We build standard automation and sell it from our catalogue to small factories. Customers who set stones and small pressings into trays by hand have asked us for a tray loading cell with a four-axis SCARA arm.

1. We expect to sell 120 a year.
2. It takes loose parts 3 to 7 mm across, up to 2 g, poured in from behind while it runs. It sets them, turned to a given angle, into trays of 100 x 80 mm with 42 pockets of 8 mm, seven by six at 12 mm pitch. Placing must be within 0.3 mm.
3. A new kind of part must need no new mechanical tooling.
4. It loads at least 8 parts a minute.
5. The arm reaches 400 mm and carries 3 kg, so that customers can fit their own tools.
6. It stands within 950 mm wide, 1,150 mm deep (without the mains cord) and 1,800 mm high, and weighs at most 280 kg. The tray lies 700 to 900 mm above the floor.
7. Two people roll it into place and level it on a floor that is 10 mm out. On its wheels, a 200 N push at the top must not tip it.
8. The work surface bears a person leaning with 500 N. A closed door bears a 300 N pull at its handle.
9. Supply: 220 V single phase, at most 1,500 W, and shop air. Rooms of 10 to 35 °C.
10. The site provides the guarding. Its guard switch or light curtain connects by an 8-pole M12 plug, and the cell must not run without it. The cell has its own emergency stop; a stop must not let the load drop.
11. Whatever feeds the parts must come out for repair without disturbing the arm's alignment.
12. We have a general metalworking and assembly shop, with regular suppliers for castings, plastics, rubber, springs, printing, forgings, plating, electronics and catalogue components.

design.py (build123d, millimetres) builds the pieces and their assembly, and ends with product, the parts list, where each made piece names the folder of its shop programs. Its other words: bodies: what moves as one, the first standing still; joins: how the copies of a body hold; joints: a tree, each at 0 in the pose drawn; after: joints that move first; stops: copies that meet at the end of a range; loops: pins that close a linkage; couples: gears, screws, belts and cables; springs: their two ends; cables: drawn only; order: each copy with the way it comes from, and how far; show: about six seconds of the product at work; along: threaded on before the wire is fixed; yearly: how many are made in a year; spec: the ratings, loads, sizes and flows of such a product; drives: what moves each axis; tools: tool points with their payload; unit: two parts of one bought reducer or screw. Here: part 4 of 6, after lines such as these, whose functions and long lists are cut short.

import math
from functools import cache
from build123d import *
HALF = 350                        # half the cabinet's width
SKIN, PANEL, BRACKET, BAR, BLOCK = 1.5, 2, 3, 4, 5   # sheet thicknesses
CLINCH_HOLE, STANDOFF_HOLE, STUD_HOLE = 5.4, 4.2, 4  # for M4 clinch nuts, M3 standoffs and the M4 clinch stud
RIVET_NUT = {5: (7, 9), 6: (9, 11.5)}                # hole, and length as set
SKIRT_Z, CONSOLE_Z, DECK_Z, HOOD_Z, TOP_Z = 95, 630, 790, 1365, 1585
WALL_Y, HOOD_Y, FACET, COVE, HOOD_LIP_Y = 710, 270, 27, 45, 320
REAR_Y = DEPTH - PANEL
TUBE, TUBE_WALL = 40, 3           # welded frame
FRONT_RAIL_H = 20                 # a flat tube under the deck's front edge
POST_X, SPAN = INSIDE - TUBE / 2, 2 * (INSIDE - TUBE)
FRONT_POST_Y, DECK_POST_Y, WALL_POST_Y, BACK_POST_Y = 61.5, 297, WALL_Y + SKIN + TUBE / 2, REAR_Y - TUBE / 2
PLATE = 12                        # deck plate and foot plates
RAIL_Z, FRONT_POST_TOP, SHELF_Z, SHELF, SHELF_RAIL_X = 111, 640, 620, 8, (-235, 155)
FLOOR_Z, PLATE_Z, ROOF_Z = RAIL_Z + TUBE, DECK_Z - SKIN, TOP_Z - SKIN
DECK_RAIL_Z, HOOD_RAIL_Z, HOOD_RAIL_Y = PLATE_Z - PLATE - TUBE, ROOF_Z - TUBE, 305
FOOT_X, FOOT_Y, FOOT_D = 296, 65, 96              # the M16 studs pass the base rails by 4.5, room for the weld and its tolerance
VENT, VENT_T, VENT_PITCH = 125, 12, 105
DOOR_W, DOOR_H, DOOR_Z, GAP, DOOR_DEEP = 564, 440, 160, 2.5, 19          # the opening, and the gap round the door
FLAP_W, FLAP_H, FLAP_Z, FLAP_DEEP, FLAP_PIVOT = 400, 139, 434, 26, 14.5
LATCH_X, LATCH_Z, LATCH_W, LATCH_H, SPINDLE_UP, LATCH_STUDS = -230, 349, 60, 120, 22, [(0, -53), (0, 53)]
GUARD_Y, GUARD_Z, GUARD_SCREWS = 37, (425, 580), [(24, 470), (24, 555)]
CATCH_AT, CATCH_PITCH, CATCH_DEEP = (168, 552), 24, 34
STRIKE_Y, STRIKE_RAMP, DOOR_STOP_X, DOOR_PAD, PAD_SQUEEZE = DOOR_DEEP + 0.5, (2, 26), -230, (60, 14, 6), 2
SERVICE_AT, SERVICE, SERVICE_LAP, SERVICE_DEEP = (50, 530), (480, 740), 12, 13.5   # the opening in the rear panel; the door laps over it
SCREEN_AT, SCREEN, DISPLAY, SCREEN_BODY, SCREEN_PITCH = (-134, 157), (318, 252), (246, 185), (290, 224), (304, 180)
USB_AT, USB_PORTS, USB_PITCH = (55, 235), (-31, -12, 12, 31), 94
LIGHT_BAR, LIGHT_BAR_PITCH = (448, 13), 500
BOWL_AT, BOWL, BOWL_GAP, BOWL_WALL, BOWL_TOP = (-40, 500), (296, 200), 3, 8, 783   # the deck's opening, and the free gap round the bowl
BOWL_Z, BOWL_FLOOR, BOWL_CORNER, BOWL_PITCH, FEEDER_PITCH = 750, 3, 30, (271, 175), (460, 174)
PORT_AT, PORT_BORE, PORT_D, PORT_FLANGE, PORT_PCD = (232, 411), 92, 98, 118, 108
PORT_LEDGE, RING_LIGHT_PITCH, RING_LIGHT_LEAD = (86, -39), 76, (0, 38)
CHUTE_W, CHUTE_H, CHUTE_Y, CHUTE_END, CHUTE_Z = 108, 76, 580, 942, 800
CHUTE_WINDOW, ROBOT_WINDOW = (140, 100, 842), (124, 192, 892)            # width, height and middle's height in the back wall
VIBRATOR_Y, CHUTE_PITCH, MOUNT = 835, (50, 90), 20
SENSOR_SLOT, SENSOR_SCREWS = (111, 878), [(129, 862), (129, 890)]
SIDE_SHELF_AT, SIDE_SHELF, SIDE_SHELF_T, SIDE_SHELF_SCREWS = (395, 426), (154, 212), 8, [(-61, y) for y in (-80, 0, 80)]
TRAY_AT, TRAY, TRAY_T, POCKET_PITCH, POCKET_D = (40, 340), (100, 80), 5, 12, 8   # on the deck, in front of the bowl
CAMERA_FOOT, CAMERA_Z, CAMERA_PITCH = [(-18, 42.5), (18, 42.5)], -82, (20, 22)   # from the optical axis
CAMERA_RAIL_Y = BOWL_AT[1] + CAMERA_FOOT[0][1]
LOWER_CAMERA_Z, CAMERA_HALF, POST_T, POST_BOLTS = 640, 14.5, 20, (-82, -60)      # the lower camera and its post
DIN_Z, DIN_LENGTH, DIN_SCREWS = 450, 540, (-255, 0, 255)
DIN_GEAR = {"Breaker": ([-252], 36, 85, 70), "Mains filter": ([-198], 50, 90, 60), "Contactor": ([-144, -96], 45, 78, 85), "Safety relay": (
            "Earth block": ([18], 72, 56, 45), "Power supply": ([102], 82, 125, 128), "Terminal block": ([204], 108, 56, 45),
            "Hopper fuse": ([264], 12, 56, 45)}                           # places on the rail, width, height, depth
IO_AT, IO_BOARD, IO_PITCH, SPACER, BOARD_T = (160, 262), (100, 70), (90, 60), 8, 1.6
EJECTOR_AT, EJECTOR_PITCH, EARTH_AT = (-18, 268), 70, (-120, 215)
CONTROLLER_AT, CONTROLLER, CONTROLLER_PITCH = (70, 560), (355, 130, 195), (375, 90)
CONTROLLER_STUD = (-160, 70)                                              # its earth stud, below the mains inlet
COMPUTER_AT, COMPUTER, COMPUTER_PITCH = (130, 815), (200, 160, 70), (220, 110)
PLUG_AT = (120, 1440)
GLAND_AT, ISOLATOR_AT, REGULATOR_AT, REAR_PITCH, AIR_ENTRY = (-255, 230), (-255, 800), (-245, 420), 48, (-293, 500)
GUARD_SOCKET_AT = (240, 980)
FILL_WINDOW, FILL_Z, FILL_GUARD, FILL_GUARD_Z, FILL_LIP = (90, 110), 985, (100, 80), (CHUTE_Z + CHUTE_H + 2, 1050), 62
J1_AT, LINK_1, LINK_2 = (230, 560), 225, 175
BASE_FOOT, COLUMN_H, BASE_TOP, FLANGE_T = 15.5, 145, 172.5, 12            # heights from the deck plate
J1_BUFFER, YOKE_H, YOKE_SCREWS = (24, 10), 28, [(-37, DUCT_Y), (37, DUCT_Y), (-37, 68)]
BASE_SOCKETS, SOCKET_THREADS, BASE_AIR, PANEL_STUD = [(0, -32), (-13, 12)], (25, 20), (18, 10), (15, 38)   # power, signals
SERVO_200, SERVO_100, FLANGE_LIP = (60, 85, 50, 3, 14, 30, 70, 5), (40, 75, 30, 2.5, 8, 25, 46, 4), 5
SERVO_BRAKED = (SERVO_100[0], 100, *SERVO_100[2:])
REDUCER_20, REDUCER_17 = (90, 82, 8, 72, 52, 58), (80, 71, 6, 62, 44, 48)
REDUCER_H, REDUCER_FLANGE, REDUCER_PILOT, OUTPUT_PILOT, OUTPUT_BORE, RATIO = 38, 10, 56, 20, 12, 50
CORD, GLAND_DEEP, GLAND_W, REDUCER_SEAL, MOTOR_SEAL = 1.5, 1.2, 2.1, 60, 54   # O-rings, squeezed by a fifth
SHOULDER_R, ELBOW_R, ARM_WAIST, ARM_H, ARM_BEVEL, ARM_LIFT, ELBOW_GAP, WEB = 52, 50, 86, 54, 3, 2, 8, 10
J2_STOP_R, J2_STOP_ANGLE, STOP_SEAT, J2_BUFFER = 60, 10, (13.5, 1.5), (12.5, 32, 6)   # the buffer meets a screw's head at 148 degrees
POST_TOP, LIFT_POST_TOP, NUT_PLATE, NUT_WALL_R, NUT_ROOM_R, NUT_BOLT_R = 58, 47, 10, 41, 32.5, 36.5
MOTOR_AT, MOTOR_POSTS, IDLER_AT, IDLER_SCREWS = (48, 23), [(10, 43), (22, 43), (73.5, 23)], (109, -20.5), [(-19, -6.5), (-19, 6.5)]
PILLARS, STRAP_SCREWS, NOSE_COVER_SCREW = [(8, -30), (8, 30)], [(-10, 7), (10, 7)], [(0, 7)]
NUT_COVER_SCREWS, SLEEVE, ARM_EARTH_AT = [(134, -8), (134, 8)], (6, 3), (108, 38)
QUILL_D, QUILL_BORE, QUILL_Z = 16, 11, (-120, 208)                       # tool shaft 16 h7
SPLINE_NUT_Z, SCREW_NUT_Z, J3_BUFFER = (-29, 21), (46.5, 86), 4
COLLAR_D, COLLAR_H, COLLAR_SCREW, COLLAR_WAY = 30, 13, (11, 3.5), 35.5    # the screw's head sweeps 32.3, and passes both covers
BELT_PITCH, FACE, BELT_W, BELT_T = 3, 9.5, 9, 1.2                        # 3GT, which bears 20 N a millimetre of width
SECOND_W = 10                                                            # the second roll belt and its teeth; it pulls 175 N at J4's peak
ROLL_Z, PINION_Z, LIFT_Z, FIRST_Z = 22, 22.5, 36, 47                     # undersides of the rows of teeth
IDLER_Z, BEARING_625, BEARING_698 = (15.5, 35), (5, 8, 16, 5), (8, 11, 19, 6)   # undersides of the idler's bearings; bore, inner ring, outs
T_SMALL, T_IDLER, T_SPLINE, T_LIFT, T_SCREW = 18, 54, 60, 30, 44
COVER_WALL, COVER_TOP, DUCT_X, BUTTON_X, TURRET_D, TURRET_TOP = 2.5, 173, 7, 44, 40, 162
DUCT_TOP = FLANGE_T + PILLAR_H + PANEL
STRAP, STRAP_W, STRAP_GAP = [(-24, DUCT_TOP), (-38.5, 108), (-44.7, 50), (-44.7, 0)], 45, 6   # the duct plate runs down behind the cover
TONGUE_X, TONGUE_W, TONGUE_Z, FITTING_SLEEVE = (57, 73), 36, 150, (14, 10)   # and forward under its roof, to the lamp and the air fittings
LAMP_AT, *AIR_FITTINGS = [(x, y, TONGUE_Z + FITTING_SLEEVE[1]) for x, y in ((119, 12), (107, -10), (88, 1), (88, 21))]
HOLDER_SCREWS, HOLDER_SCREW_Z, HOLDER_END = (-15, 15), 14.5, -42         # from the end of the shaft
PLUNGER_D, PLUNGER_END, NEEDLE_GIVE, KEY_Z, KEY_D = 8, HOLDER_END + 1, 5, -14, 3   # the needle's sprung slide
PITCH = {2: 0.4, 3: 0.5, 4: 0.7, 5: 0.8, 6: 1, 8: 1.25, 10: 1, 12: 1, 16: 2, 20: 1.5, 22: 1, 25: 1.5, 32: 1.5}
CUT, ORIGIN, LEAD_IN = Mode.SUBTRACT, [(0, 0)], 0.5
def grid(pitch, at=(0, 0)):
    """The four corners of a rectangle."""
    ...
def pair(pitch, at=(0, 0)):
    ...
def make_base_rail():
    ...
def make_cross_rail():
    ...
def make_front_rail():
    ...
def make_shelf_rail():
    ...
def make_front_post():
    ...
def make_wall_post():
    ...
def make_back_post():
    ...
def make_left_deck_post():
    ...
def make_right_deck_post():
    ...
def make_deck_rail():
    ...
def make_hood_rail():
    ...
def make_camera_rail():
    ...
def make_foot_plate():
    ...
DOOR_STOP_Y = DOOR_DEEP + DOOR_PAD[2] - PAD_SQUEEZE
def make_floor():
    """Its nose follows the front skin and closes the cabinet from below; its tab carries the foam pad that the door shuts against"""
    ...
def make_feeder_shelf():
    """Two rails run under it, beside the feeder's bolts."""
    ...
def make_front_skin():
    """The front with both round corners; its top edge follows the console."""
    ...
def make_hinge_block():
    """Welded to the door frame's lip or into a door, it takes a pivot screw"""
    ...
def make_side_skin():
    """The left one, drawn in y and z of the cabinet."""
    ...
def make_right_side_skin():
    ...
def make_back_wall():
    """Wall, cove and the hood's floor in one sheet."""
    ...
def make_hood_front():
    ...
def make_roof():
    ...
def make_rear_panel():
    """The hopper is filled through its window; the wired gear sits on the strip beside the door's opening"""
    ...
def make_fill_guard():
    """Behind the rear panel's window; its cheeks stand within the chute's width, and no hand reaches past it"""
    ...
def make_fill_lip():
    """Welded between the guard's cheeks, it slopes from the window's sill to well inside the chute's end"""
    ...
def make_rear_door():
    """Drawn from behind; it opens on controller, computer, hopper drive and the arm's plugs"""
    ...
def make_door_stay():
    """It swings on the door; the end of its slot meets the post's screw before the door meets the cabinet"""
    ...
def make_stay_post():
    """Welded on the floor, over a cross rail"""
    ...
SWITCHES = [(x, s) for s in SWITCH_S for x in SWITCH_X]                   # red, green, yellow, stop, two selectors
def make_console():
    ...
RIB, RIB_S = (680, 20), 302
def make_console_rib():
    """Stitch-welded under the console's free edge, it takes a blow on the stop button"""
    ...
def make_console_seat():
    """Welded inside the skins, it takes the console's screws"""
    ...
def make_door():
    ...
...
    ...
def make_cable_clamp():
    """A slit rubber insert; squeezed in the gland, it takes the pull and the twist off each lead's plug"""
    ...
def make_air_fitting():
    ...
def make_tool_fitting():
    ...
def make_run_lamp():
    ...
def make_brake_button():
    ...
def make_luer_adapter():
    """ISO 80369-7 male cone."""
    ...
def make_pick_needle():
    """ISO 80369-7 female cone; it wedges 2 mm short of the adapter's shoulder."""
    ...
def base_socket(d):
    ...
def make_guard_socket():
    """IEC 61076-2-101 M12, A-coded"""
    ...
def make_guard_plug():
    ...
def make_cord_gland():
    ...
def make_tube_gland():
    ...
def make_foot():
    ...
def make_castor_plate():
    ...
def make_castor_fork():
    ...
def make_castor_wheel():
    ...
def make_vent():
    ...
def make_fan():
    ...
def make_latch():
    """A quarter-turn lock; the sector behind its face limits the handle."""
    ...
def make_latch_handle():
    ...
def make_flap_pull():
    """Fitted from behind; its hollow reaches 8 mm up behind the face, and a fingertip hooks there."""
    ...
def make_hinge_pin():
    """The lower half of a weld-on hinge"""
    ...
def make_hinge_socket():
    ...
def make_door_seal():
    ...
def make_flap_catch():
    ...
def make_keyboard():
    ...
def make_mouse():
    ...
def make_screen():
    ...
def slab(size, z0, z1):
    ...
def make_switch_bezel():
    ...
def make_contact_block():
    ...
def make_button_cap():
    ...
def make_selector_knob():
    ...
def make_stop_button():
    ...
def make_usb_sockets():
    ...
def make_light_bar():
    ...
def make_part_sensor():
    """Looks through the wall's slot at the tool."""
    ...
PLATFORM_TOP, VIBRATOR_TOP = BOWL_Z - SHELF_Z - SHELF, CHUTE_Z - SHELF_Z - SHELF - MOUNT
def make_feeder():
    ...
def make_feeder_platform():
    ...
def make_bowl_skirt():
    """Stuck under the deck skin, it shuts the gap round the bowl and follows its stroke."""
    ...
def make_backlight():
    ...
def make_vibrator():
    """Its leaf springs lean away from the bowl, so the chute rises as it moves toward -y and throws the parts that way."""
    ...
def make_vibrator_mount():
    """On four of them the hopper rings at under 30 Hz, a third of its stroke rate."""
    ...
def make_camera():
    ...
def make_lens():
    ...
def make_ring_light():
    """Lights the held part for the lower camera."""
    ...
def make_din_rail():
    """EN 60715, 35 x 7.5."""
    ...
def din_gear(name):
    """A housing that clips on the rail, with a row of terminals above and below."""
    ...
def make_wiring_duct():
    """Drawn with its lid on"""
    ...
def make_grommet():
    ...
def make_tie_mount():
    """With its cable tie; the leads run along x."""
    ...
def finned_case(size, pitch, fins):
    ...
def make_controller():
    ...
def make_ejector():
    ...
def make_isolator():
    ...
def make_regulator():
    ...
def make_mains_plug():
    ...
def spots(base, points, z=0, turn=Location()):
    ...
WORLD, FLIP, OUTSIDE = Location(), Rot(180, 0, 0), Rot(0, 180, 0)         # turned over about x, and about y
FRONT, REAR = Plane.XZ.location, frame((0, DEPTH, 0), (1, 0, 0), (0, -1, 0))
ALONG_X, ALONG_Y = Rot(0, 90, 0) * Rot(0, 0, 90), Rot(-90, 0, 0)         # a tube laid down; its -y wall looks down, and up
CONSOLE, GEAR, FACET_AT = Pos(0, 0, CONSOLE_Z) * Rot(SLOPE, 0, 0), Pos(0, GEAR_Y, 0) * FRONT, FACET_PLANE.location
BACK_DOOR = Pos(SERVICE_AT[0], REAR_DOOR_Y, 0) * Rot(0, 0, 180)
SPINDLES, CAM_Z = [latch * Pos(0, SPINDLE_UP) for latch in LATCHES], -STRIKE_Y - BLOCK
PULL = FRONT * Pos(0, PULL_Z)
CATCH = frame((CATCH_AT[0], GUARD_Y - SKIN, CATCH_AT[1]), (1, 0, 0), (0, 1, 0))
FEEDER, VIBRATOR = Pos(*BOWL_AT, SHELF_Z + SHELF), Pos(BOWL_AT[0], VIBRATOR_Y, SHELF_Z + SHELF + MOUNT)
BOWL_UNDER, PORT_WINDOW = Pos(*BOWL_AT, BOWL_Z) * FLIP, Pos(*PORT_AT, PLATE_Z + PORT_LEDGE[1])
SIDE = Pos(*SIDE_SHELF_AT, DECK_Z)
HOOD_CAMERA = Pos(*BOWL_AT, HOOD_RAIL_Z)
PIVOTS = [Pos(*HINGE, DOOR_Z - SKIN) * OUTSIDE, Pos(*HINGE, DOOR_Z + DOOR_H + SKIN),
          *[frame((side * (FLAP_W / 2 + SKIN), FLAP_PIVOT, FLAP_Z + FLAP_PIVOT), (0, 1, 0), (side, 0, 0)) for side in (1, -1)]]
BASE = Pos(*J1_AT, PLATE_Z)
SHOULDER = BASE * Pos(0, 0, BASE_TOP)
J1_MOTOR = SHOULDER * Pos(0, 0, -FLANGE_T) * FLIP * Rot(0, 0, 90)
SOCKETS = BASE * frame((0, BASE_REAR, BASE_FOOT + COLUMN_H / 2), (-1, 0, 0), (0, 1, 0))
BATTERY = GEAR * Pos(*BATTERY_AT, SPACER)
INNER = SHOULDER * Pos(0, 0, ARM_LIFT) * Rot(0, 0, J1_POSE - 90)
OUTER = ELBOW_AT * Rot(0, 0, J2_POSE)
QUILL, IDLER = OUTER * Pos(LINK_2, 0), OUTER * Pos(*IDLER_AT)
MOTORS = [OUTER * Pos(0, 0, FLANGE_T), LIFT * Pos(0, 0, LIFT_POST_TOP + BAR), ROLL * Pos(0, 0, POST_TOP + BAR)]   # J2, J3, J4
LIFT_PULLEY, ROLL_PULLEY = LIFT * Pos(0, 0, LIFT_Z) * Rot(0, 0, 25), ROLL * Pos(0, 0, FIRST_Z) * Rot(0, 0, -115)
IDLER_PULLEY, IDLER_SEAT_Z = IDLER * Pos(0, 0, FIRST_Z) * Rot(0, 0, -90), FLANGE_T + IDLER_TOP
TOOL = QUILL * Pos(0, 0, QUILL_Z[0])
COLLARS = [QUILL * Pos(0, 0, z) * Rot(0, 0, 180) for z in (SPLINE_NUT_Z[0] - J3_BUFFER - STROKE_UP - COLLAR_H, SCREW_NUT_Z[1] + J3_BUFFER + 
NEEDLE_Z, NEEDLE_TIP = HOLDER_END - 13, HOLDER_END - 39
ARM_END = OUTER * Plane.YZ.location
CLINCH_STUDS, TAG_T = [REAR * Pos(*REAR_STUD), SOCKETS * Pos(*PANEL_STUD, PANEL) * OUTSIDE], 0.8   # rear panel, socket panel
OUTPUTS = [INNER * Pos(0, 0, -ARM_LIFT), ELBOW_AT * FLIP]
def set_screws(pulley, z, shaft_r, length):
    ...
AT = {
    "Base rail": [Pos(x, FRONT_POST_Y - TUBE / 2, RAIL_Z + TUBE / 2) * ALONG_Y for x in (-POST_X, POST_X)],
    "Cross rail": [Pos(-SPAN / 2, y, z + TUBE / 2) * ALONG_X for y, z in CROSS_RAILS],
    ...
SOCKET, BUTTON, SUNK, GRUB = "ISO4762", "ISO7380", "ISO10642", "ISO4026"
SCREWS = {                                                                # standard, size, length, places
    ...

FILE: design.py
    "Spline ring screw": (SOCKET, 4, 12, spots(QUILL, RING_SCREWS, SPLINE_RING_Z + 6)),
    "Screw ring screw": (SOCKET, 4, 16, spots(QUILL, RING_SCREWS, SCREW_RING_Z + 6)),
    "Nut plate screw": (SOCKET, 4, 20, spots(QUILL, NUT_PLATE_SCREWS, SCREW_RING_Z)),
    "Spline pulley screw": (SOCKET, 3, 12, spots(QUILL, NUT_SCREWS, ROLL_Z + SECOND_W - 4)),
    "Screw pulley screw": (SOCKET, 3, 12, spots(QUILL, NUT_SCREWS, LIFT_Z + 4, FLIP)),
    "Idler housing screw": (BUTTON, 4, 40, spots(IDLER, IDLER_SCREWS, IDLER_SEAT_Z + PANEL)),
    "Lift set screw": (GRUB, 4, 6, set_screws(LIFT_PULLEY, LIFT_SET_Z, BORE / 2 - FLAT, 6)),
    "Roll set screw": (GRUB, 4, 6, set_screws(ROLL_PULLEY, ROLL_SET_Z, BORE / 2 - FLAT, 6)),
    "Idler set screw": (GRUB, 4, 6, set_screws(IDLER_PULLEY, IDLER_SET_Z, BORE / 2 - FLAT, 6)),
    "Cover screw": (BUTTON, 4, 10, spots(ARM_END, NOSE_COVER_SCREW, COVER_ENDS[1] - 0.08) + [OUTER * plane.location * Pos(0, 0, COVER_CORNER - 0.08) for plane in CORNER_PLANES]),
    "Strap screw": (BUTTON, 4, 16, spots(ARM_END, STRAP_SCREWS, STRAP[-1][0], FLIP)),
    "Duct plate screw": (BUTTON, 4, 10, spots(OUTER, PILLARS, DUCT_TOP)),
    "Nut cover screw": (SOCKET, 3, 12, spots(OUTER, NUT_COVER_SCREWS, -SLEEVE[1] - 1, FLIP)),
    "Collar screw": (SOCKET, 4, 12, [at * FRONT * Pos(COLLAR_SCREW[0], COLLAR_H / 2, COLLAR_SCREW[1]) for at in COLLARS]),
    "Holder screw": (SOCKET, 4, 20, spots(TOOL * FRONT, [(x, HOLDER_SCREW_Z) for x in HOLDER_SCREWS], HOLDER_SEAT)),
}
AT.update({name: entry[3] for name, entry in SCREWS.items()})


def screws(name):
    return [at * screw(*SCREWS[name][:3]) for at in AT[name]]


def every(*names):
    """The names of all copies of these pieces; a name with a number stands for itself."""
    return [copy for name in names for copy in ([name] if name[-1].isdigit() and "-" in name else [f"{name}-{k + 1}" for k in range(len(AT.get(name, [0])))])]


def some(name, *numbers):
    return [f"{name}-{k}" for k in numbers]


if __name__ == "__main__":
    assembly = Compound(children=[
        *[at * make_base_rail() for at in AT["Base rail"]],  # Base rail
        *[at * make_cross_rail() for at in AT["Cross rail"]],  # Cross rail
        Pos(-SPAN / 2, DECK_POST_Y, PLATE_Z - PLATE - FRONT_RAIL_H / 2) * ALONG_X * make_front_rail(),  # Front rail-1
        *[at * make_front_post() for at in AT["Front post"]],  # Front post
        Pos(-POST_X, DECK_POST_Y, FLOOR_Z) * make_left_deck_post(),  # Left deck post-1
        Pos(POST_X, DECK_POST_Y, FLOOR_Z) * make_right_deck_post(),  # Right deck post-1
        *[at * make_wall_post() for at in AT["Wall post"]],  # Wall post
        *[at * make_back_post() for at in AT["Back post"]],  # Back post
        *[at * make_deck_rail() for at in AT["Deck rail"]],  # Deck rail
        *[at * make_hood_rail() for at in AT["Hood rail"]],  # Hood rail
        Pos(-SPAN / 2, CAMERA_RAIL_Y, HOOD_RAIL_Z + TUBE / 2) * ALONG_X * make_camera_rail(),  # Camera rail-1
        *[at * make_foot_plate() for at in AT["Foot plate"]],  # Foot plate
        Pos(0, 0, FLOOR_Z) * make_floor(),  # Floor-1
        *[at * make_shelf_rail() for at in AT["Shelf rail"]],  # Shelf rail
        Pos(0, 0, SHELF_Z) * make_feeder_shelf(),  # Feeder shelf-1
        Pos(0, 0, SKIRT_Z) * make_front_skin(),  # Front skin-1
        Pos(-HALF, 0, 0) * Plane.YZ.location * make_side_skin(),  # Side skin-1
        Pos(HALF, 0, 0) * Plane.YZ.location * make_right_side_skin(),  # Right side skin-1
        WORLD * make_back_wall(),  # Back wall-1
        WORLD * make_hood_front(),  # Hood front-1
        CONSOLE * make_console_seat(),  # Console seat-1
        Pos(0, 0, ROOF_Z) * make_roof(),  # Roof-1
        REAR * make_rear_panel(),  # Rear panel-1
        Pos(BOWL_AT[0], REAR_Y - FILL_GUARD[1], 0) * make_fill_guard(),  # Fill guard-1
        Pos(BOWL_AT[0], REAR_Y, FILL_Z - FILL_WINDOW[1] / 2 - 2) * Rot(45, 0, 0) * make_fill_lip(),  # Fill lip-1
        BACK_DOOR * make_rear_door(),  # Rear door-1
        REAR * Pos(*SERVICE_AT) * make_door_seal(),  # Door seal-1
        *[at * make_hinge_pin() for at in AT["Hinge pin"]],  # Hinge pin
        *[at * make_hinge_socket() for at in AT["Hinge socket"]],  # Hinge socket
        *[at * make_clinch_nut() for at in AT["Floor nut"]],  # Floor nut
        *[at * make_clinch_nut() for at in AT["Gear plate nut"]],  # Gear plate nut
        *[at * make_clinch_nut() for at in AT["Rear panel nut"]],  # Rear panel nut
        CLINCH_STUDS[0] * ring(0, STUD_HOLE, 0, 12),  # Rear panel stud-1
        *[at * rivet_nut(5) for at in AT["Rivet nut"]],  # Rivet nut
        *[at * rivet_nut(6) for at in AT["Deck nut"]],  # Deck nut
        *[at * make_foot() for at in AT["Foot"]],  # Foot
        *[at * ring(0, FOOT_D - 2, 0, 5) for at in AT["Foot pad"]],  # Foot pad
        *[at * nut(16, 24, 14.8) for at in AT["Foot nut"]],  # Foot nut
        *[at * nut(16, 24, 14.8) for at in AT["Foot lock nut"]],  # Foot lock nut
        *[at * make_castor_plate() for at in AT["Castor plate"]],  # Castor plate
        *[at * make_castor_fork() for at in AT["Castor fork"]],  # Castor fork
        *[at * make_castor_wheel() for at in AT["Castor wheel"]],  # Castor wheel
        *[at * make_vent() for at in AT["Vent"]],  # Vent
        *[at * make_fan() for at in AT["Fan"]],  # Fan
        FACET_AT * make_light_bar(),  # Light bar-1
        WORLD * make_door(),  # Door-1
        WORLD * make_flap(),  # Flap-1
        *[at * make_hinge_block() for at in AT["Hinge block"]],  # Hinge block
        *[at * make_flap_cheek() for at in AT["Flap cheek"]],  # Flap cheek
        Pos(0, GUARD_Y) * Rot(0, 0, 180) * make_flap_guard(),  # Flap guard-1
        Pos(DOOR_STOP_X, DOOR_STOP_Y, DOOR_Z + 8) * FRONT * slab(DOOR_PAD[:2], 0, DOOR_PAD[2]),  # Door pad-1
        PIVOTS[0] * ring(6.2, 12, -SKIN - GAP, -SKIN),  # Thrust washer-1
        *[at * ring(6.2, 12, -SKIN - 2, -SKIN) for at in AT["Pivot washer"]],  # Pivot washer
        *[at * make_pivot_screw() for at in AT["Pivot screw"]],  # Pivot screw
        *[at * make_door_stay() for at in AT["Door stay"]],  # Door stay
        *[at * make_stay_post() for at in AT["Stay post"]],  # Stay post
        *[at * ring(6.2, 12, 0, GAP) for at in AT["Stay washer"]],  # Stay washer
        *[at * make_pivot_screw() for at in AT["Stay screw"]],  # Stay screw
        *[at * make_latch() for at in AT["Latch"]],  # Latch
        *[at * make_latch_handle() for at in AT["Latch handle"]],  # Latch handle
        *[at * make_latch_cam() for at in AT["Latch cam"]],  # Latch cam
        *[at * ring(5.3, 10, 0, 1) for at in AT["Cam washer"]],  # Cam washer
        *[at * nut(4, 7, 3.2) for at in AT["Latch nut"]],  # Latch nut
        PULL * make_flap_pull(),  # Flap pull-1
        *[at * make_earth_stud() for at in AT["Pull stud"]],  # Pull stud
        *[at * make_earth_nut() for at in AT["Pull nut"]],  # Pull nut
        CATCH * make_flap_catch(),  # Flap catch-1
        FRONT * Pos(0, FLAP_Z + 54, -SKIN) * FLIP * make_keyboard(),  # Keyboard-1
        CONSOLE * make_console(),  # Console-1
        CONSOLE * Pos(0, RIB_S, -PANEL - RIB[1] / 2) * FRONT * make_console_rib(),  # Console rib-1
        CONSOLE * Pos(*SCREEN_AT) * make_screen(),  # Screen-1
        CONSOLE * Pos(*SCREEN_AT) * slab(DISPLAY, 4, 6),  # Screen glass-1
        CONSOLE * Pos(*USB_AT) * make_usb_sockets(),  # USB sockets-1
        *[at * make_switch_bezel() for at in AT["Switch bezel"]],  # Switch bezel
        *[at * make_contact_block() for at in AT["Contact block"]],  # Contact block
        CONSOLE * Pos(*SWITCHES[0]) * make_button_cap(),  # Red button-1
        CONSOLE * Pos(*SWITCHES[1]) * make_button_cap(),  # Green button-1
        CONSOLE * Pos(*SWITCHES[2]) * make_button_cap(),  # Yellow button-1
        CONSOLE * Pos(*SWITCHES[3]) * make_stop_button(),  # Stop button-1
        CONSOLE * Pos(*SWITCHES[3]) * make_switch_bezel(),  # Stop bezel-1
        CONSOLE * Pos(*SWITCHES[3]) * make_contact_block(),  # Stop contact block-1
        *[at * make_selector_knob() for at in AT["Selector knob"]],  # Selector knob
        Pos(0, 0, PLATE_Z) * make_deck_plate(),  # Deck plate-1
        Pos(0, 0, PLATE_Z) * make_deck_skin(),  # Deck skin-1
        Pos(*BOWL_AT, PLATE_Z) * make_bowl_skirt(),  # Bowl skirt-1
        Pos(*PORT_AT, PLATE_Z) * make_port_ring(),  # Port ring-1
        PORT_WINDOW * make_port_window(),  # Port window-1
        PORT_WINDOW * Pos(0, 0, BRACKET) * make_ring_light(),  # Ring light-1
        SIDE * make_side_shelf(),  # Side shelf-1
        Pos(*TRAY_AT, PLATE_Z) * make_tray(),  # Tray-1
        SIDE * Pos(-4, -46, SIDE_SHELF_T) * make_mouse(),  # Mouse-1
        FEEDER * make_feeder(),  # Feeder-1
        FEEDER * make_feeder_platform(),  # Feeder platform-1
        FEEDER * make_backlight(),  # Backlight-1
        Pos(*BOWL_AT, BOWL_Z + BOWL_FLOOR) * make_bowl(),  # Bowl-1
        BOWL_UNDER * make_bowl_floor(),  # Bowl floor-1
        *[at * make_thumb_screw() for at in AT["Bowl screw"]],  # Bowl screw
        *[at * make_vibrator_mount() for at in AT["Vibrator mount"]],  # Vibrator mount
        VIBRATOR * make_vibrator(),  # Vibrator-1
        Pos(BOWL_AT[0], CHUTE_Y, CHUTE_Z) * make_chute(),  # Chute-1
        Pos(BOWL_AT[0], CHUTE_END + SKIN, CHUTE_Z) * FRONT * make_chute_end(),  # Chute end-1
        Pos(BOWL_AT[0], WALL_Y + SKIN + BRACKET, CHUTE_WINDOW[2]) * FRONT * make_chute_curtain(),  # Chute curtain-1
        Pos(J1_AT[0], WALL_Y + SKIN + BRACKET, ROBOT_WINDOW[2]) * FRONT * make_entry_sheet(),  # Entry sheet-1
        Pos(0, WALL_Y + SKIN, 0) * FRONT * make_part_sensor(),  # Part sensor-1
        Pos(*BOWL_AT, HOOD_Z + SKIN) * make_camera_window(),  # Camera window-1
        *[at * nut(4, 7, 3.2) for at in AT["Window nut"]],  # Window nut
        HOOD_CAMERA * make_camera_bracket(),  # Camera bracket-1
        Pos(PORT_AT[0] + CAMERA_HALF, PORT_AT[1], PLATE_Z - PLATE) * Plane.YZ.location * make_camera_post(),  # Camera post-1
        *[at * make_camera() for at in AT["Camera"]],  # Camera
        *[at * make_lens() for at in AT["Lens"]],  # Lens
        GEAR * Pos(0, 0, -PANEL) * make_gear_plate(),  # Gear plate-1
        GEAR * Pos(0, DIN_Z) * make_din_rail(),  # DIN rail-1
        GEAR * Pos(*DIN_GEAR["Breaker"][0], DIN_Z) * din_gear("Breaker"),  # Breaker-1
        GEAR * Pos(*DIN_GEAR["Mains filter"][0], DIN_Z) * din_gear("Mains filter"),  # Mains filter-1
        *[at * din_gear("Contactor") for at in AT["Contactor"]],  # Contactor
        GEAR * Pos(*DIN_GEAR["Safety relay"][0], DIN_Z) * din_gear("Safety relay"),  # Safety relay-1
        GEAR * Pos(*DIN_GEAR["Earth block"][0], DIN_Z) * din_gear("Earth block"),  # Earth block-1
        GEAR * Pos(*DIN_GEAR["Power supply"][0], DIN_Z) * din_gear("Power supply"),  # Power supply-1
        GEAR * Pos(*DIN_GEAR["Terminal block"][0], DIN_Z) * din_gear("Terminal block"),  # Terminal block-1
        GEAR * Pos(*DIN_GEAR["Hopper fuse"][0], DIN_Z) * din_gear("Hopper fuse"),  # Hopper fuse-1
        *[at * make_wiring_duct() for at in AT["Wiring duct"]],  # Wiring duct
        *[at * make_grommet() for at in AT["Grommet"]],  # Grommet
        *[at * make_tie_mount() for at in AT["Tie mount"]],  # Tie mount
        *[at * make_earth_stud() for at in AT["Earth stud"]],  # Earth stud
        *[at * make_earth_nut() for at in AT["Earth nut"]],  # Earth nut
        *[at * ring(4.3, 9, 0, TAG_T) for at in AT["Earth tag"]],  # Earth tag
        *[at * ring(4.3, 8, 0, TAG_T) for at in AT["Earth washer"]],  # Earth washer
        GEAR * Pos(*IO_AT, SPACER) * make_output_board(),  # Output board-1
        BATTERY * make_battery_board(),  # Battery board-1
        *[at * ring(3, STANDOFF_HOLE, 0, PANEL + SPACER) for at in AT["Standoff"]],  # Standoff
        GEAR * Pos(*EJECTOR_AT) * make_ejector(),  # Ejector-1
        Pos(*CONTROLLER_AT, FLOOR_Z + PANEL) * make_controller(),  # Controller-1
        Pos(*COMPUTER_AT, FLOOR_Z + PANEL) * finned_case(COMPUTER, COMPUTER_PITCH, 14),  # Vision computer-1
        REAR * Pos(*ISOLATOR_AT) * OUTSIDE * make_isolator(),  # Isolator-1
        REAR * Pos(*REGULATOR_AT) * OUTSIDE * make_regulator(),  # Regulator-1
        REAR * Pos(*GLAND_AT) * OUTSIDE * make_cord_gland(),  # Cord gland-1
        REAR * Pos(*AIR_ENTRY, PANEL) * make_tube_gland(),  # Tube gland-1
        REAR * Pos(*GUARD_SOCKET_AT) * OUTSIDE * make_guard_socket(),  # Guard socket-1
        REAR * Pos(*GUARD_SOCKET_AT) * OUTSIDE * make_guard_plug(),  # Guard plug-1
        REAR * Pos(*GUARD_SOCKET_AT, PANEL) * nut(16, 20, 3),  # Lock nut M16-1
        REAR * Pos(*AIR_ENTRY) * FLIP * nut(12, 15, 3),  # Lock nut M12-1
        *[at * nut(20, 24, 4) for at in AT["Lock nut M20"]],  # Lock nut M20
        Pos(*PLUG_AT, 0) * make_mains_plug(),  # Mains plug-1
        BASE * make_base_foot(),  # Base foot-1
        BASE * Pos(0, 0, BASE_FOOT) * make_base_column(),  # Base column-1
        SHOULDER * make_base_top(),  # Base top-1
        SHOULDER * make_stop_yoke(),  # Stop yoke-1
        *[at * slab((J1_BUFFER[0],) * 2, 0, J1_BUFFER[1]) for at in AT["J1 buffer"]],  # J1 buffer
        *[at * ring(0, 6, 0, 20) for at in AT["Base dowel"]],  # Base dowel
        *[at * ring(0, 6, 0, 20) for at in AT["Column dowel"]],  # Column dowel
        *[at * ring(8.4, 15, 0, 1.6) for at in AT["Base washer"]],  # Base washer
        SOCKETS * make_socket_panel(),  # Socket panel-1
        SOCKETS * Pos(*BASE_SOCKETS[0], PANEL) * base_socket(SOCKET_THREADS[0]),  # Power socket-1
        SOCKETS * Pos(*BASE_SOCKETS[0]) * FLIP * nut(SOCKET_THREADS[0], 30, 4),  # Lock nut M25-1
        SOCKETS * Pos(*BASE_SOCKETS[1], PANEL) * base_socket(SOCKET_THREADS[1]),  # Base socket-1
        CLINCH_STUDS[1] * ring(0, STUD_HOLE, 0, 12),  # Socket panel stud-1
        J1_MOTOR * servo_case(SERVO_200),  # J1 motor-1
        J1_MOTOR * servo_encoder(SERVO_200),  # J1 encoder-1
        J1_MOTOR * servo_rotor(SERVO_200),  # J1 rotor-1
        J1_MOTOR * wave_generator(REDUCER_20, SERVO_200),  # J1 wave generator-1
        SHOULDER * circular_spline(REDUCER_20),  # J1 circular spline-1
        SHOULDER * output_bearing(REDUCER_20),  # J1 output bearing-1
        OUTPUTS[0] * flexspline(REDUCER_20),  # J1 flexspline-1
        *[at * o_ring(REDUCER_SEAL) for at in AT["Reducer seal"]],  # Reducer seal
        SHOULDER * Pos(0, 0, GLAND_DEEP / 2 - FLANGE_T) * o_ring(MOTOR_SEAL),  # Motor seal-1
        *[at * ring(0, OUTPUT_BORE + 1.5, REDUCER_H - 3, REDUCER_H + 3) for at in AT["Reducer plug"]],  # Reducer plug
        INNER * make_inner_arm(),  # Inner arm-1
        INNER * Pos(*J2_PEG[0], ARM_H) * ring(*J2_BUFFER[:2], 0, J2_BUFFER[2]),  # J2 buffer-1
        *[at * make_joint_cap() for at in AT["Joint cap"]],  # Joint cap
        OUTPUTS[1] * flexspline(REDUCER_17),  # J2 flexspline-1
        OUTER * FLIP * output_bearing(REDUCER_17),  # J2 output bearing-1
        OUTER * FLIP * circular_spline(REDUCER_17),  # J2 circular spline-1
        MOTORS[0] * wave_generator(REDUCER_17, SERVO_100),  # J2 wave generator-1
        OUTER * make_outer_arm(),  # Outer arm-1
        *[at * servo_case(SERVO_100) for at in AT["Servo motor"]],  # Servo motor
        *[at * servo_encoder(SERVO_100) for at in AT["Servo encoder"]],  # Servo encoder
        *[at * servo_rotor(SERVO_100) for at in AT["Servo rotor"]],  # Servo rotor
        *[at * make_motor_plate() for at in AT["Motor plate"]],  # Motor plate
        MOTORS[1] * servo_case(SERVO_BRAKED),  # J3 motor-1
        MOTORS[1] * servo_encoder(SERVO_BRAKED),  # J3 encoder-1
        MOTORS[1] * Rot(0, 0, 25) * servo_rotor(SERVO_BRAKED),  # J3 rotor-1
        LIFT_PULLEY * make_lift_pulley(),  # Lift pulley-1
        OUTER * Pos(0, 0, LIFT_Z + (FACE - BELT_W) / 2) * belt(MOTOR_AT, T_LIFT, NOSE[0], T_SCREW),  # Lift belt-1
        QUILL * Pos(0, 0, LIFT_Z) * make_screw_pulley(),  # Screw pulley-1
        QUILL * make_screw_nut(),  # Screw nut-1
        QUILL * Pos(0, 0, SCREW_RING_Z) * make_nut_ring(),  # Screw ring-1
        QUILL * Pos(0, 0, POST_TOP) * make_nut_plate(),  # Nut plate-1
        ROLL_PULLEY * make_roll_pulley(),  # Roll pulley-1
        OUTER * Pos(0, 0, FIRST_Z + (FACE - BELT_W) / 2) * belt((MOTOR_AT[0], -MOTOR_AT[1]), T_SMALL, IDLER_AT, T_IDLER),  # First roll belt-1
        IDLER_PULLEY * make_idler_pulley(),  # Idler pulley-1
        IDLER * Pos(0, 0, IDLER_SEAT_Z) * make_idler_keeper(),  # Idler keeper-1
        IDLER_PULLEY * Pos(0, 0, PINION_Z - FIRST_Z) * make_idler_shaft(),  # Idler shaft-1
        IDLER * Pos(0, 0, FLANGE_T) * make_idler_housing(),  # Idler housing-1
        IDLER * Pos(0, 0, IDLER_Z[1]) * bearing_outer(BEARING_698),  # Idler bearing-1
        IDLER * Pos(0, 0, IDLER_Z[1]) * bearing_inner(BEARING_698),  # Idler bearing inner-1
        IDLER * Pos(0, 0, IDLER_Z[0]) * bearing_outer(BEARING_625),  # Pinion bearing-1
        IDLER * Pos(0, 0, IDLER_Z[0]) * bearing_inner(BEARING_625),  # Pinion bearing inner-1
        OUTER * Pos(0, 0, (ROLL_Z + PINION_Z) / 2) * belt(IDLER_AT, T_SMALL, NOSE[0], T_SPLINE, SECOND_W),  # Second roll belt-1
        QUILL * Pos(0, 0, ROLL_Z) * make_spline_pulley(),  # Spline pulley-1
        QUILL * make_spline_nut(),  # Spline nut-1
        QUILL * Pos(0, 0, SPLINE_RING_Z) * make_nut_ring(),  # Spline ring-1
        QUILL * make_quill(),  # Quill-1
        *[at * ring(QUILL_D + 2, COLLAR_D + 2, 0, J3_BUFFER) for at in AT["J3 buffer"]],  # J3 buffer
        *[at * make_stop_collar() for at in AT["Stop collar"]],  # Stop collar
        TOOL * make_nozzle_holder(),  # Nozzle holder-1

        TOOL * make_needle_plunger(),  # Needle plunger-1
        TOOL * Pos(0, 0, PLUNGER_END) * make_needle_spring(),  # Needle spring-1
        TOOL * FRONT * Pos(0, KEY_Z, KEYWAY_FLOOR + 0.2) * ring(0, KEY_D, 0, 8),  # Key pin-1
        TOOL * make_tool_fitting(),  # Tool fitting-1
        TOOL * Pos(0, 0, PLUNGER_END) * make_luer_adapter(),  # Luer adapter-1
        TOOL * Pos(0, 0, NEEDLE_Z) * make_pick_needle(),  # Pick needle-1
        *[at * make_pillar() for at in AT["Pillar"]],  # Pillar
        OUTER * make_arm_cover(),  # Arm cover-1
        QUILL * make_nut_cover(),  # Nut cover-1
        *[at * make_cover_sleeve() for at in AT["Nut cover sleeve"]],  # Nut cover sleeve
        OUTER * make_duct_plate(),  # Duct plate-1
        *[at * ring(4.3, 8, 0, STRAP_GAP) for at in AT["Strap spacer"]],  # Strap spacer
        *[at * make_duct_gland() for at in AT["Duct gland"]],  # Duct gland
        *[at * make_cable_clamp() for at in AT["Cable clamp"]],  # Cable clamp
        OUTER * Pos(DUCT_X, 0, PILLAR_TOP - 5) * nut(32, 36, 5),  # Duct nut-1
        OUTER * Pos(BUTTON_X, 0, DUCT_TOP) * make_brake_button(),  # Brake button-1
        OUTER * Pos(BUTTON_X, 0, PILLAR_TOP - 6) * nut(12, 18, 6),  # Button nut-1
        OUTER * Pos(*LAMP_AT) * make_run_lamp(),  # Run lamp-1
        *[at * make_air_fitting() for at in AT["Air fitting"]],  # Air fitting
        *[at * ring(10.3, FITTING_SLEEVE[0], 0, FITTING_SLEEVE[1]) for at in AT["Fitting sleeve"]],  # Fitting sleeve
        *[at * nut(10, 16, 5) for at in AT["Fitting nut"]],  # Fitting nut
        *screws("Castor screw"),  # Castor screw
        *screws("Fan screw"),  # Fan screw
        *screws("Vent screw"),  # Vent screw
        *screws("Roof screw"),  # Roof screw
        *screws("Rear screw"),  # Rear screw
        *screws("Isolator screw"),  # Isolator screw
        *screws("Regulator screw"),  # Regulator screw
        *screws("Light bar screw"),  # Light bar screw
        *screws("Window screw"),  # Window screw
        *screws("Sensor screw"),  # Sensor screw
        *screws("Console screw"),  # Console screw
        *screws("Screen screw"),  # Screen screw
        *screws("USB screw"),  # USB screw
        *screws("Cam screw"),  # Cam screw
        *screws("Catch screw"),  # Catch screw
        *screws("Guard screw"),  # Guard screw
        *screws("Ring light screw"),  # Ring light screw
        *screws("Deck bolt"),  # Deck bolt
        *screws("Post screw"),  # Post screw
        *screws("Skin screw"),  # Skin screw
        *screws("Port screw"),  # Port screw
        *screws("Shelf screw"),  # Shelf screw
        *screws("Shelf plug"),  # Shelf plug
        *screws("Feeder bolt"),  # Feeder bolt
        *screws("Bowl floor screw"),  # Bowl floor screw
        *screws("Vibrator screw"),  # Vibrator screw
        *screws("Chute screw"),  # Chute screw
        *screws("Bracket screw"),  # Bracket screw
        *screws("Camera screw"),  # Camera screw
        *screws("Gear plate screw"),  # Gear plate screw
        *screws("Rail screw"),  # Rail screw
        *screws("Earth screw"),  # Earth screw
        *screws("Ejector screw"),  # Ejector screw
        *screws("Output board screw"),  # Output board screw
        *screws("Floor screw"),  # Floor screw
        *screws("Base bolt"),  # Base bolt
        *screws("Base foot screw"),  # Base foot screw
        *screws("Base top screw"),  # Base top screw
        *screws("Socket panel screw"),  # Socket panel screw
        *screws("Battery board screw"),  # Battery board screw
        *screws("J1 motor screw"),  # J1 motor screw
        *screws("J1 reducer screw"),  # J1 reducer screw
        *screws("J1 shaft screw"),  # J1 shaft screw
        *screws("J1 stop screw"),  # J1 stop screw
        *screws("J1 output screw"),  # J1 output screw
        *screws("J2 output screw"),  # J2 output screw
        *screws("Cap screw"),  # Cap screw
        *screws("Side plug"),  # Side plug
        *screws("J2 stop peg"),  # J2 stop peg
        *screws("J2 stop screw"),  # J2 stop screw
        *screws("J2 reducer screw"),  # J2 reducer screw
        *screws("J2 motor screw"),  # J2 motor screw
        *screws("J2 shaft screw"),  # J2 shaft screw
        *screws("Belt motor screw"),  # Belt motor screw
        *screws("Motor plate screw"),  # Motor plate screw
        *screws("Spline ring screw"),  # Spline ring screw
        *screws("Screw ring screw"),  # Screw ring screw
        *screws("Nut plate screw"),  # Nut plate screw
        *screws("Spline pulley screw"),  # Spline pulley screw
        *screws("Screw pulley screw"),  # Screw pulley screw
        *screws("Idler housing screw"),  # Idler housing screw
        *screws("Lift set screw"),  # Lift set screw
        *screws("Roll set screw"),  # Roll set screw
        *screws("Idler set screw"),  # Idler set screw
        *screws("Cover screw"),  # Cover screw
        *screws("Strap screw"),  # Strap screw
        *screws("Duct plate screw"),  # Duct plate screw
        *screws("Nut cover screw"),  # Nut cover screw
        *screws("Collar screw"),  # Collar screw
        *screws("Holder screw"),  # Holder screw
    ])

# ---------------------------------------------------------------- the product
def male(d, z0, z1, at=ORIGIN, plane=Plane.XY, pitch=None):
    return [{"male": True, "d": d, "pitch": pitch or PITCH[d], "from": list(plane.from_local_coords((x, y, z0))), "to": list(plane.from_local_coords((x, y, z1)))} for x, y in at]


def female(*where, **more):
    return [{**thread, "male": False} for thread in male(*where, **more)]


def made(material, finish, *names, **more):
    return {name: {"folder": name.lower().replace(" ", "_"), "material": material, "finish": finish, **more} for name in names}


def bought(what, finish, material, grams, threads=(), **more):
    return {"bought": what, "finish": finish, "material": material, "grams": grams, **({"threads": list(threads)} if threads else {}), **more}


def where(place, x=0, y=0, z=0):
    return [round(v, 3) for v in (place * Pos(x, y, z)).position]


def way(place, x=0, y=0, z=0):
    return [round(b - a, 5) for a, b in zip(place.position, (place * Pos(x, y, z)).position)]


WHITE, ARM_WHITE, BLACK, STEEL, BRIGHT = "#e4e5e9 paint", "#f4f4f6 paint", "black plastic", "steel", "stainless steel"
ALU, S235, DC01, INOX, PLASTIC = "aluminium 6061-T6", "mild steel S235", "steel DC01", "stainless steel 304", "ABS"
MOTOR_200 = "AC servo motor 200 W, 220 V, 0.64 N m (1.9 peak), 6000 rpm, with oil seal and absolute encoder (3.6 V backup)"
MOTOR_100 = "AC servo motor 100 W, 220 V, 0.32 N m (0.95 peak), 6000 rpm, with oil seal and absolute encoder (3.6 V backup)"
MOTOR_BRAKED = MOTOR_100 + " and spring-applied holding brake 24 V 5 W, 0.32 N m"
GEAR_20, GEAR_17 = (f"strain wave reducer size {size}, 50:1, with crossed-roller bearing" for size in (20, 17))
# One ball screw and spline is bought, with both nuts; it is listed as two units
BALL_SCREW, BALL_SPLINE = "ball screw 16 x 16 with spline tracks, rotary nut and its support bearing", "rotary ball spline nut 16 with support bearing"
SWITCH, CASTOR, FOOT = "control switch 22 mm, 24 V, with contact block", "swivel castor 75 mm, 150 kg", "levelling foot M16, 96 mm"
EMERGENCY_STOP = "emergency-stop switch 22 mm, 24 V, IEC 60947-5-5: 40 mm mushroom, trigger latch, twist release, two direct-opening NC contacts"
SHAKER, LOCK, MONITOR = "flexible feeder 24 V 11 A with voice coils (6 A) and LED backlight (5 A)", "quarter-turn cabinet lock with key and detent", "touch monitor 12.1 inch 24 V 15 W"
CAMERA, BALL_625, BALL_698 = "GigE camera 5 Mpx, 2/3 inch, PoE, C-mount", "ball bearing 625-2Z, 5 x 16 x 5", "ball bearing 698-2Z, 8 x 19 x 6"

PIECES = {
    **made(S235, WHITE, "Base rail", "Cross rail", "Front rail", "Front post", "Left deck post", "Right deck post", "Wall post", "Back post", "Deck rail", "Hood rail",
           "Camera rail", "Shelf rail", "Foot plate", "Feeder shelf", "Console seat", "Console rib", "Hinge block", "Flap cheek", "Stay post"),
    **made(DC01, WHITE, "Floor", "Front skin", "Side skin", "Right side skin", "Back wall", "Hood front", "Roof", "Rear panel", "Fill guard", "Fill lip",
           "Door", "Rear door", "Flap", "Console"),
    **made(S235, "zinc steel", "Deck plate", "Camera bracket", "Motor plate", "Idler keeper", "Door stay"),
    **made("structural steel S355", "zinc steel", "Latch cam"),
    **made("galvanised steel DX51D", "zinc steel", "Gear plate", "Flap guard", "Socket panel"),
    **made(INOX, BRIGHT, "Deck skin", "Chute", "Chute end", "Duct plate"),
    **made("stainless steel 303", BRIGHT, "Nozzle holder"),
    **made("brass C360", "brass", "Needle plunger"),
    **made("spring steel", STEEL, "Needle spring"),
    **made(ALU, "aluminium", "Port ring", "Side shelf", "Base foot", "Base top", "Nut plate", "Idler housing", "Spline pulley", "Screw pulley", "Lift pulley",
           "Roll pulley", "Idler pulley", "Camera post"),
    **made(ALU, "black aluminium", "Stop yoke"),
    **made(ALU, ARM_WHITE, "Joint cap"),
    **made("aluminium 6063-T6", "aluminium", "Base column"),
    **made("aluminium A356", ARM_WHITE, "Inner arm", "Outer arm"),
    **made("steel C45", "blackened steel", "Idler shaft"),
    **made(PLASTIC, "#f4f4f6 plastic", "Arm cover"),
    **made("PA12", ARM_WHITE, "Nut cover"),
    **made("acetal (POM)", "#e8500f plastic", "Bowl"),
    **made("acetal (POM)", "#77787c plastic", "Tray"),
    **made("acetal (POM)", "white plastic", "Bowl floor"),
    **made("rubber EPDM", "black rubber", "Entry sheet", "Chute curtain"),
    **made("acrylic", "clear", "Camera window", "Port window"),
    **made("FR4", "green plastic", "Output board", "Battery board"),
    **{name: {"bought": f"{standard} M{d}x{length}", "finish": BRIGHT if standard in (BUTTON, SUNK) else STEEL} for name, (standard, d, length, _) in SCREWS.items()},
    **{name: {"bought": what} for name, what in {
        "Foot nut": "ISO4032 M16", "Foot lock nut": "ISO4032 M16", "Latch nut": "ISO4032 M4", "Window nut": "ISO4032 M4", "Button nut": "ISO4035 M12x1",
        "Fitting nut": "ISO4035 M10x1", "Cam washer": "ISO7089 M5", "Base dowel": "ISO2338 6x20", "Column dowel": "ISO2338 6x20", "Standoff": "STANDOFF M3x10",
        "Floor nut": "CLINCH M4", "Gear plate nut": "CLINCH M4", "Rear panel nut": "CLINCH M4", "Rear panel stud": "STUD M4x12", "Socket panel stud": "STUD M4x12",
        "Key pin": f"ISO2338 {KEY_D}x8", "Reducer seal": f"ORING {REDUCER_SEAL}x{CORD}", "Motor seal": f"ORING {MOTOR_SEAL}x{CORD}"}.items()},
    "Rivet nut": bought("knurled rivet nut M5, flush head", "zinc steel", STEEL, 1.6, female(5, 0, -RIVET_NUT[5][1])),
    "Deck nut": bought("knurled rivet nut M6, flush head", "zinc steel", STEEL, 3.4, female(6, 0, -RIVET_NUT[6][1])),
    **dict.fromkeys(("Earth stud", "Pull stud"), bought("weld stud ISO 13918 PT, M4 x 10", "copper", STEEL, 1, male(4, STUD_FOOT, STUD_LENGTH))),
    **dict.fromkeys(("Earth nut", "Pull nut"), bought("serrated flange nut DIN 6923, M4", "zinc steel", STEEL, 1.3, female(4, 0, 4.6))),
    "Bowl screw": bought(f"knurled thumb screw DIN 464, M4 x {THUMB_LENGTH}", "blackened steel", STEEL, 12, male(4, 0, -THUMB_LENGTH)),
    "Vibrator mount": bought("rubber mount 20 x 20, M6 stud and thread, 45 Shore A", "black rubber", "rubber", 16, male(6, 0, -SHELF) + female(6, MOUNT, MOUNT - 7)),
    "J1 buffer": bought("self-adhesive rubber buffer 24 x 24 x 10, 90 Shore A", "black rubber", "rubber NBR", 7),
    "J2 buffer": bought("rubber buffer washer 12.5 x 32 x 6, 90 Shore A", "black rubber", "rubber NBR", 5),
    "J3 buffer": bought("rubber buffer washer 18 x 32 x 4, 90 Shore A", "black rubber", "rubber NBR", 3),
    "Nut cover sleeve": bought("flanged steel compression limiter 3.2 x 6 x 3", "zinc steel", STEEL, 0.8),
    "Wiring duct": bought("self-adhesive slotted wiring duct 40 x 60 with lid", "grey plastic", "PVC", 170),
    "Grommet": bought("open rubber grommet for a 32 mm hole", "black rubber", "rubber EPDM", 4),
    "Tie mount": bought("self-adhesive tie mount 25 x 25 with cable tie", "white plastic", PLASTIC, 3),
    "Door seal": bought("self-adhesive foam strip 10 x 6", "black rubber", "foam", 12),
    "Bowl skirt": bought("self-adhesive soft polyurethane foam strip 12 x 12, skinned", "black rubber", "foam", 8),
    "Hinge pin": bought("weld-on lift-off hinge 80 x 12, pin half", WHITE, STEEL, 45),
    "Hinge socket": bought("weld-on lift-off hinge 80 x 12, socket half", WHITE, STEEL, 36),
    "Door pad": bought("self-adhesive foam pad 60 x 14 x 6", "black rubber", "foam", 1),
    "Reducer plug": bought("rubber plug 13.5 x 6, for a 12 mm bore", "black rubber", "rubber NBR", 1),
    "Cable clamp": bought("slit cable clamp insert for an M32 gland, ten holes", "black rubber", "rubber NBR", 4),
    "Ring light": bought("LED ring light 90 mm, 24 V 5 W", "black paint", "aluminium", 130, female(3, 0, 6, pair(RING_LIGHT_PITCH))),
    "Earth block": bought("protective earth terminals, 12 ways, rail clip", "green plastic", "PA6", 180),
    "Idler bearing": bought(BALL_698, STEEL, STEEL, 5),
    "Idler bearing inner": bought(BALL_698, STEEL, STEEL, 2.2),
    "Pinion bearing": bought(BALL_625, STEEL, STEEL, 3.7),
    "Pinion bearing inner": bought(BALL_625, STEEL, STEEL, 1.2),
    "Earth washer": bought("toothed lock washer DIN 6798 A, 4 mm", "zinc steel", STEEL, 0.2),
    "Strap spacer": bought("steel spacer 4.3 x 8 x 6", "zinc steel", STEEL, 1.7),
    "Fitting sleeve": bought("aluminium spacer 10.3 x 14 x 10", "aluminium", "aluminium", 1.9),
    "Tube gland": bought("cable gland M12 with strain relief", BLACK, "PA6", 3, male(12, 0, -8, pitch=1.5)),
    "Lock nut M12": bought("lock nut M12x1.5", "chrome", "brass", 2, female(12, 0, 3, pitch=1.5)),
    "Guard socket": bought("keyed panel socket M12, 8 poles, 30 V 2 A, M16 shank", "chrome", "brass", 16, male(16, 0, -10, pitch=1.5) + female(12, 14, 5)),
    "Guard plug": bought("keyed plug M12, 8 poles, 30 V 2 A, with screw terminals", BLACK, "PA6", 24, male(12, 14, 7)),
    "Lock nut M16": bought("lock nut M16x1.5", "chrome", "brass", 3.5, female(16, 0, 3, pitch=1.5)),
    "Base washer": bought("small washer ISO 7092, 8 mm", STEEL, STEEL, 2),
    "Foot": bought(FOOT, "zinc steel", STEEL, 520, male(16, 42, 135)),
    "Foot pad": bought(FOOT, "#e04a1e plastic", "TPU", 40),
    "Castor plate": bought(CASTOR, "zinc steel", STEEL, 170),
    "Castor fork": bought(CASTOR, "zinc steel", STEEL, 160),
    "Castor wheel": bought(CASTOR, BLACK, "PA6", 110),
    "Vent": bought("fan filter 120 mm", BLACK, PLASTIC, 70, female(4, 0, 10, grid((VENT_PITCH,) * 2))),
    "Fan": bought("fan 120 x 25, 24 V 3 W", BLACK, PLASTIC, 150),
    "Light bar": bought("LED status bar 24 V 6 W", "#b4bad8 plastic", "PC", 160, female(4, -SKIN, -10, pair(LIGHT_BAR_PITCH))),
    **dict.fromkeys(("Thrust washer", "Stay washer"), bought("nylon spacer 6.2 x 12 x 2.5", "white plastic", "PA6", 0.3)),
    "Pivot washer": bought("nylon spacer 6.2 x 12 x 2", "white plastic", "PA6", 0.2),
    **dict.fromkeys(("Pivot screw", "Stay screw"), bought("shoulder screw 6 x 6, M5, 12.9, with locking patch", STEEL, STEEL, 4, male(5, 0, BLOCK))),
    "Latch": bought(LOCK, "#7d766c paint", "zinc", 190, male(4, 0, -8, LATCH_STUDS)),
    "Latch handle": bought(LOCK, "#8a8276 paint", "zinc", 70, female(5, CAM_Z, -12)),
    "Flap pull": bought("flush pull 100 mm with undercut grip, rear-mounted", "#b0b0b2 plastic", PLASTIC, 22),
    "Flap catch": bought("magnet catch 12 N", "white plastic", PLASTIC, 20, female(3, 0, -8, pair(CATCH_PITCH))),
    "Keyboard": bought("wireless compact keyboard, rechargeable", BLACK, PLASTIC, 260),
    "Mouse": bought("wireless mouse", BLACK, PLASTIC, 75),
    "Screen": bought(MONITOR, "#1c1c1e plastic", PLASTIC, 1900, female(4, 0, 5.5, grid(SCREEN_PITCH))),
    "Screen glass": bought(MONITOR, "#34363a plastic", "glass", 230),
    "USB sockets": bought("panel USB hub, four ports", BLACK, PLASTIC, 45, female(3, -PANEL, -9, [(0, -USB_PITCH / 2), (0, USB_PITCH / 2)])),
    "Switch bezel": bought(SWITCH, "chrome", "zinc", 25, male(22, 0, -17)),
    "Contact block": bought(SWITCH, "dark grey plastic", "PA6", 35, female(22, -PANEL, -18)),
    "Red button": bought(SWITCH, "#b01c24 plastic", "PC", 4),
    "Green button": bought(SWITCH, "#149680 plastic", "PC", 4),
    "Yellow button": bought(SWITCH, "#f2a82c plastic", "PC", 4),
    "Stop button": bought(EMERGENCY_STOP, "#c81e2c plastic", "PC", 18),
    "Stop bezel": bought(EMERGENCY_STOP, "chrome", "zinc", 25, male(22, 0, -17)),
    "Stop contact block": bought(EMERGENCY_STOP, "dark grey plastic", "PA6", 35, female(22, -PANEL, -18)),
    "Selector knob": bought(SWITCH, BLACK, "PC", 8),
    "Feeder": bought(SHAKER, "black paint", "aluminium", 8500),
    "Feeder platform": bought(SHAKER, "black paint", "aluminium", 1800, female(4, PLATFORM_TOP, PLATFORM_TOP - 12, grid(BOWL_PITCH))),
    "Backlight": bought(SHAKER, "white plastic", "acrylic", 550),
    "Vibrator": bought("linear vibrator 24 V 20 W with driver", "#4a6a88 paint", "cast iron", 6000, female(5, VIBRATOR_TOP, VIBRATOR_TOP - 10, grid(CHUTE_PITCH))),
    "Part sensor": bought("photoelectric sensor 24 V", BLACK, PLASTIC, 30, female(3, 0, -8, SENSOR_SCREWS)),
    "Camera": bought(CAMERA, "dark grey paint", "aluminium", 80, female(3, -CAMERA_HALF, 4 - CAMERA_HALF, grid(CAMERA_PITCH), Plane.XZ) + female(25.4, 21, 16, pitch=0.794)),
    "Lens": bought("C-mount lens 16 mm", "black paint", "aluminium", 70, male(25.4, 21, 17, pitch=0.794)),
    "DIN rail": bought("top-hat rail EN 60715, 35 x 7.5", "zinc steel", STEEL, 190),
    "Breaker": bought("circuit breaker 2-pole C10, 230 V, rail clip", "white plastic", "PA6", 220),
    "Mains filter": bought("mains filter 250 V 10 A, rail clip", "aluminium", "aluminium", 300),
    "Contactor": bought("contactor 3-pole 230 V 18 A with mirror contact, coil 24 V, rail clip", "dark grey plastic", "PA6", 340),
    "Safety relay": bought("safety relay 24 V with two two-channel inputs (contacts or OSSD), monitored reset and five safety contacts, rail clip", "yellow plastic", "PA6", 290),
    "Power supply": bought("power supply 230 V to 24 V 20 A, fused, rail clip", "aluminium", "aluminium", 1500),
    "Terminal block": bought("fused terminal block 24 V 30 A, 18 ways for 4 mm2, each with its 0 V, fuses 1 to 15 A, rail clip", "grey plastic", "PA6", 180),
    "Hopper fuse": bought("fuse terminal 24 V with 0 V way and fuse T 2 A, rail clip", "grey plastic", "PA6", 25),
    "Earth tag": bought("ring terminal M4", "brass", "brass", 0.3),
    "Ejector": bought("vacuum ejector, 80 kPa, with self-holding vacuum valve and blow valve 24 V 1 W and vacuum switch", "light grey plastic", "PA6", 170),
    "Controller": bought("robot controller 230 V 1 kVA with four servo drives (200 W, 3 x 100 W), 24 V control supply, two-channel safe stop and brake output", "grey paint", STEEL, 6500,
                         male(4, CONTROLLER[1] / 2, CONTROLLER[1] / 2 + STUD_LENGTH, [CONTROLLER_STUD], Plane.XZ)),
    "Vision computer": bought("fanless vision computer 24 V 60 W with two PoE ports", "black paint", "aluminium", 2200),
    "Isolator": bought("lockable main switch 2-pole 230 V 20 A, shrouded, with earth terminal", "red plastic", "PA6", 130),
    "Regulator": bought("air filter regulator G1/4 with gauge", "grey paint", "aluminium", 260),
    "Cord gland": bought("cable gland M20 with strain relief", BLACK, "PA6", 12, male(20, 0, -10)),
    "Lock nut M20": bought("lock nut M20x1.5", "chrome", "brass", 6, female(20, 0, 4)),
    "Mains plug": bought("earthed mains plug 250 V 10 A", BLACK, "PVC", 45),
    "Lock nut M25": bought("lock nut M25x1.5", "chrome", "brass", 9, female(25, 0, 4)),
    "Power socket": bought("keyed circular connector M25, 19 poles and earth, 250 V 5 A", "chrome", "zinc", 65, male(25, 0, -14)),
    "Base socket": bought("keyed circular signal connector M20, 26 poles, 30 V 1 A", "chrome", "zinc", 40, male(20, 0, -14)),
    "J1 motor": bought(MOTOR_200, "black paint", "aluminium", 620),
    "J1 encoder": bought(MOTOR_200, BLACK, "PA6", 70),
    "J1 rotor": bought(MOTOR_200, STEEL, STEEL, 230, female(4, -SERVO_200[5], 11 - SERVO_200[5])),
    "Servo motor": bought(MOTOR_100, "black paint", "aluminium", 310),
    "Servo encoder": bought(MOTOR_100, BLACK, "PA6", 45),
    "Servo rotor": bought(MOTOR_100, STEEL, STEEL, 95, female(3, -SERVO_100[5], 11 - SERVO_100[5])),
    "J3 motor": bought(MOTOR_BRAKED, "black paint", "aluminium", 480),
    "J3 encoder": bought(MOTOR_BRAKED, BLACK, "PA6", 45),
    "J3 rotor": bought(MOTOR_BRAKED, STEEL, STEEL, 115, female(3, -SERVO_100[5], 11 - SERVO_100[5])),
    "J1 circular spline": bought(GEAR_20, "blackened steel", STEEL, 400),
    "J1 output bearing": bought(GEAR_20, STEEL, STEEL, 190),
    "J1 flexspline": bought(GEAR_20, STEEL, STEEL, 310, female(5, REDUCER_H, REDUCER_H - 12, J1_OUTPUT)),
    "J1 wave generator": bought(GEAR_20, STEEL, STEEL, 110),
    "J2 circular spline": bought(GEAR_17, "blackened steel", STEEL, 300),
    "J2 output bearing": bought(GEAR_17, STEEL, STEEL, 140),
    "J2 flexspline": bought(GEAR_17, STEEL, STEEL, 200, female(5, REDUCER_H, REDUCER_H - 12, J2_OUTPUT)),
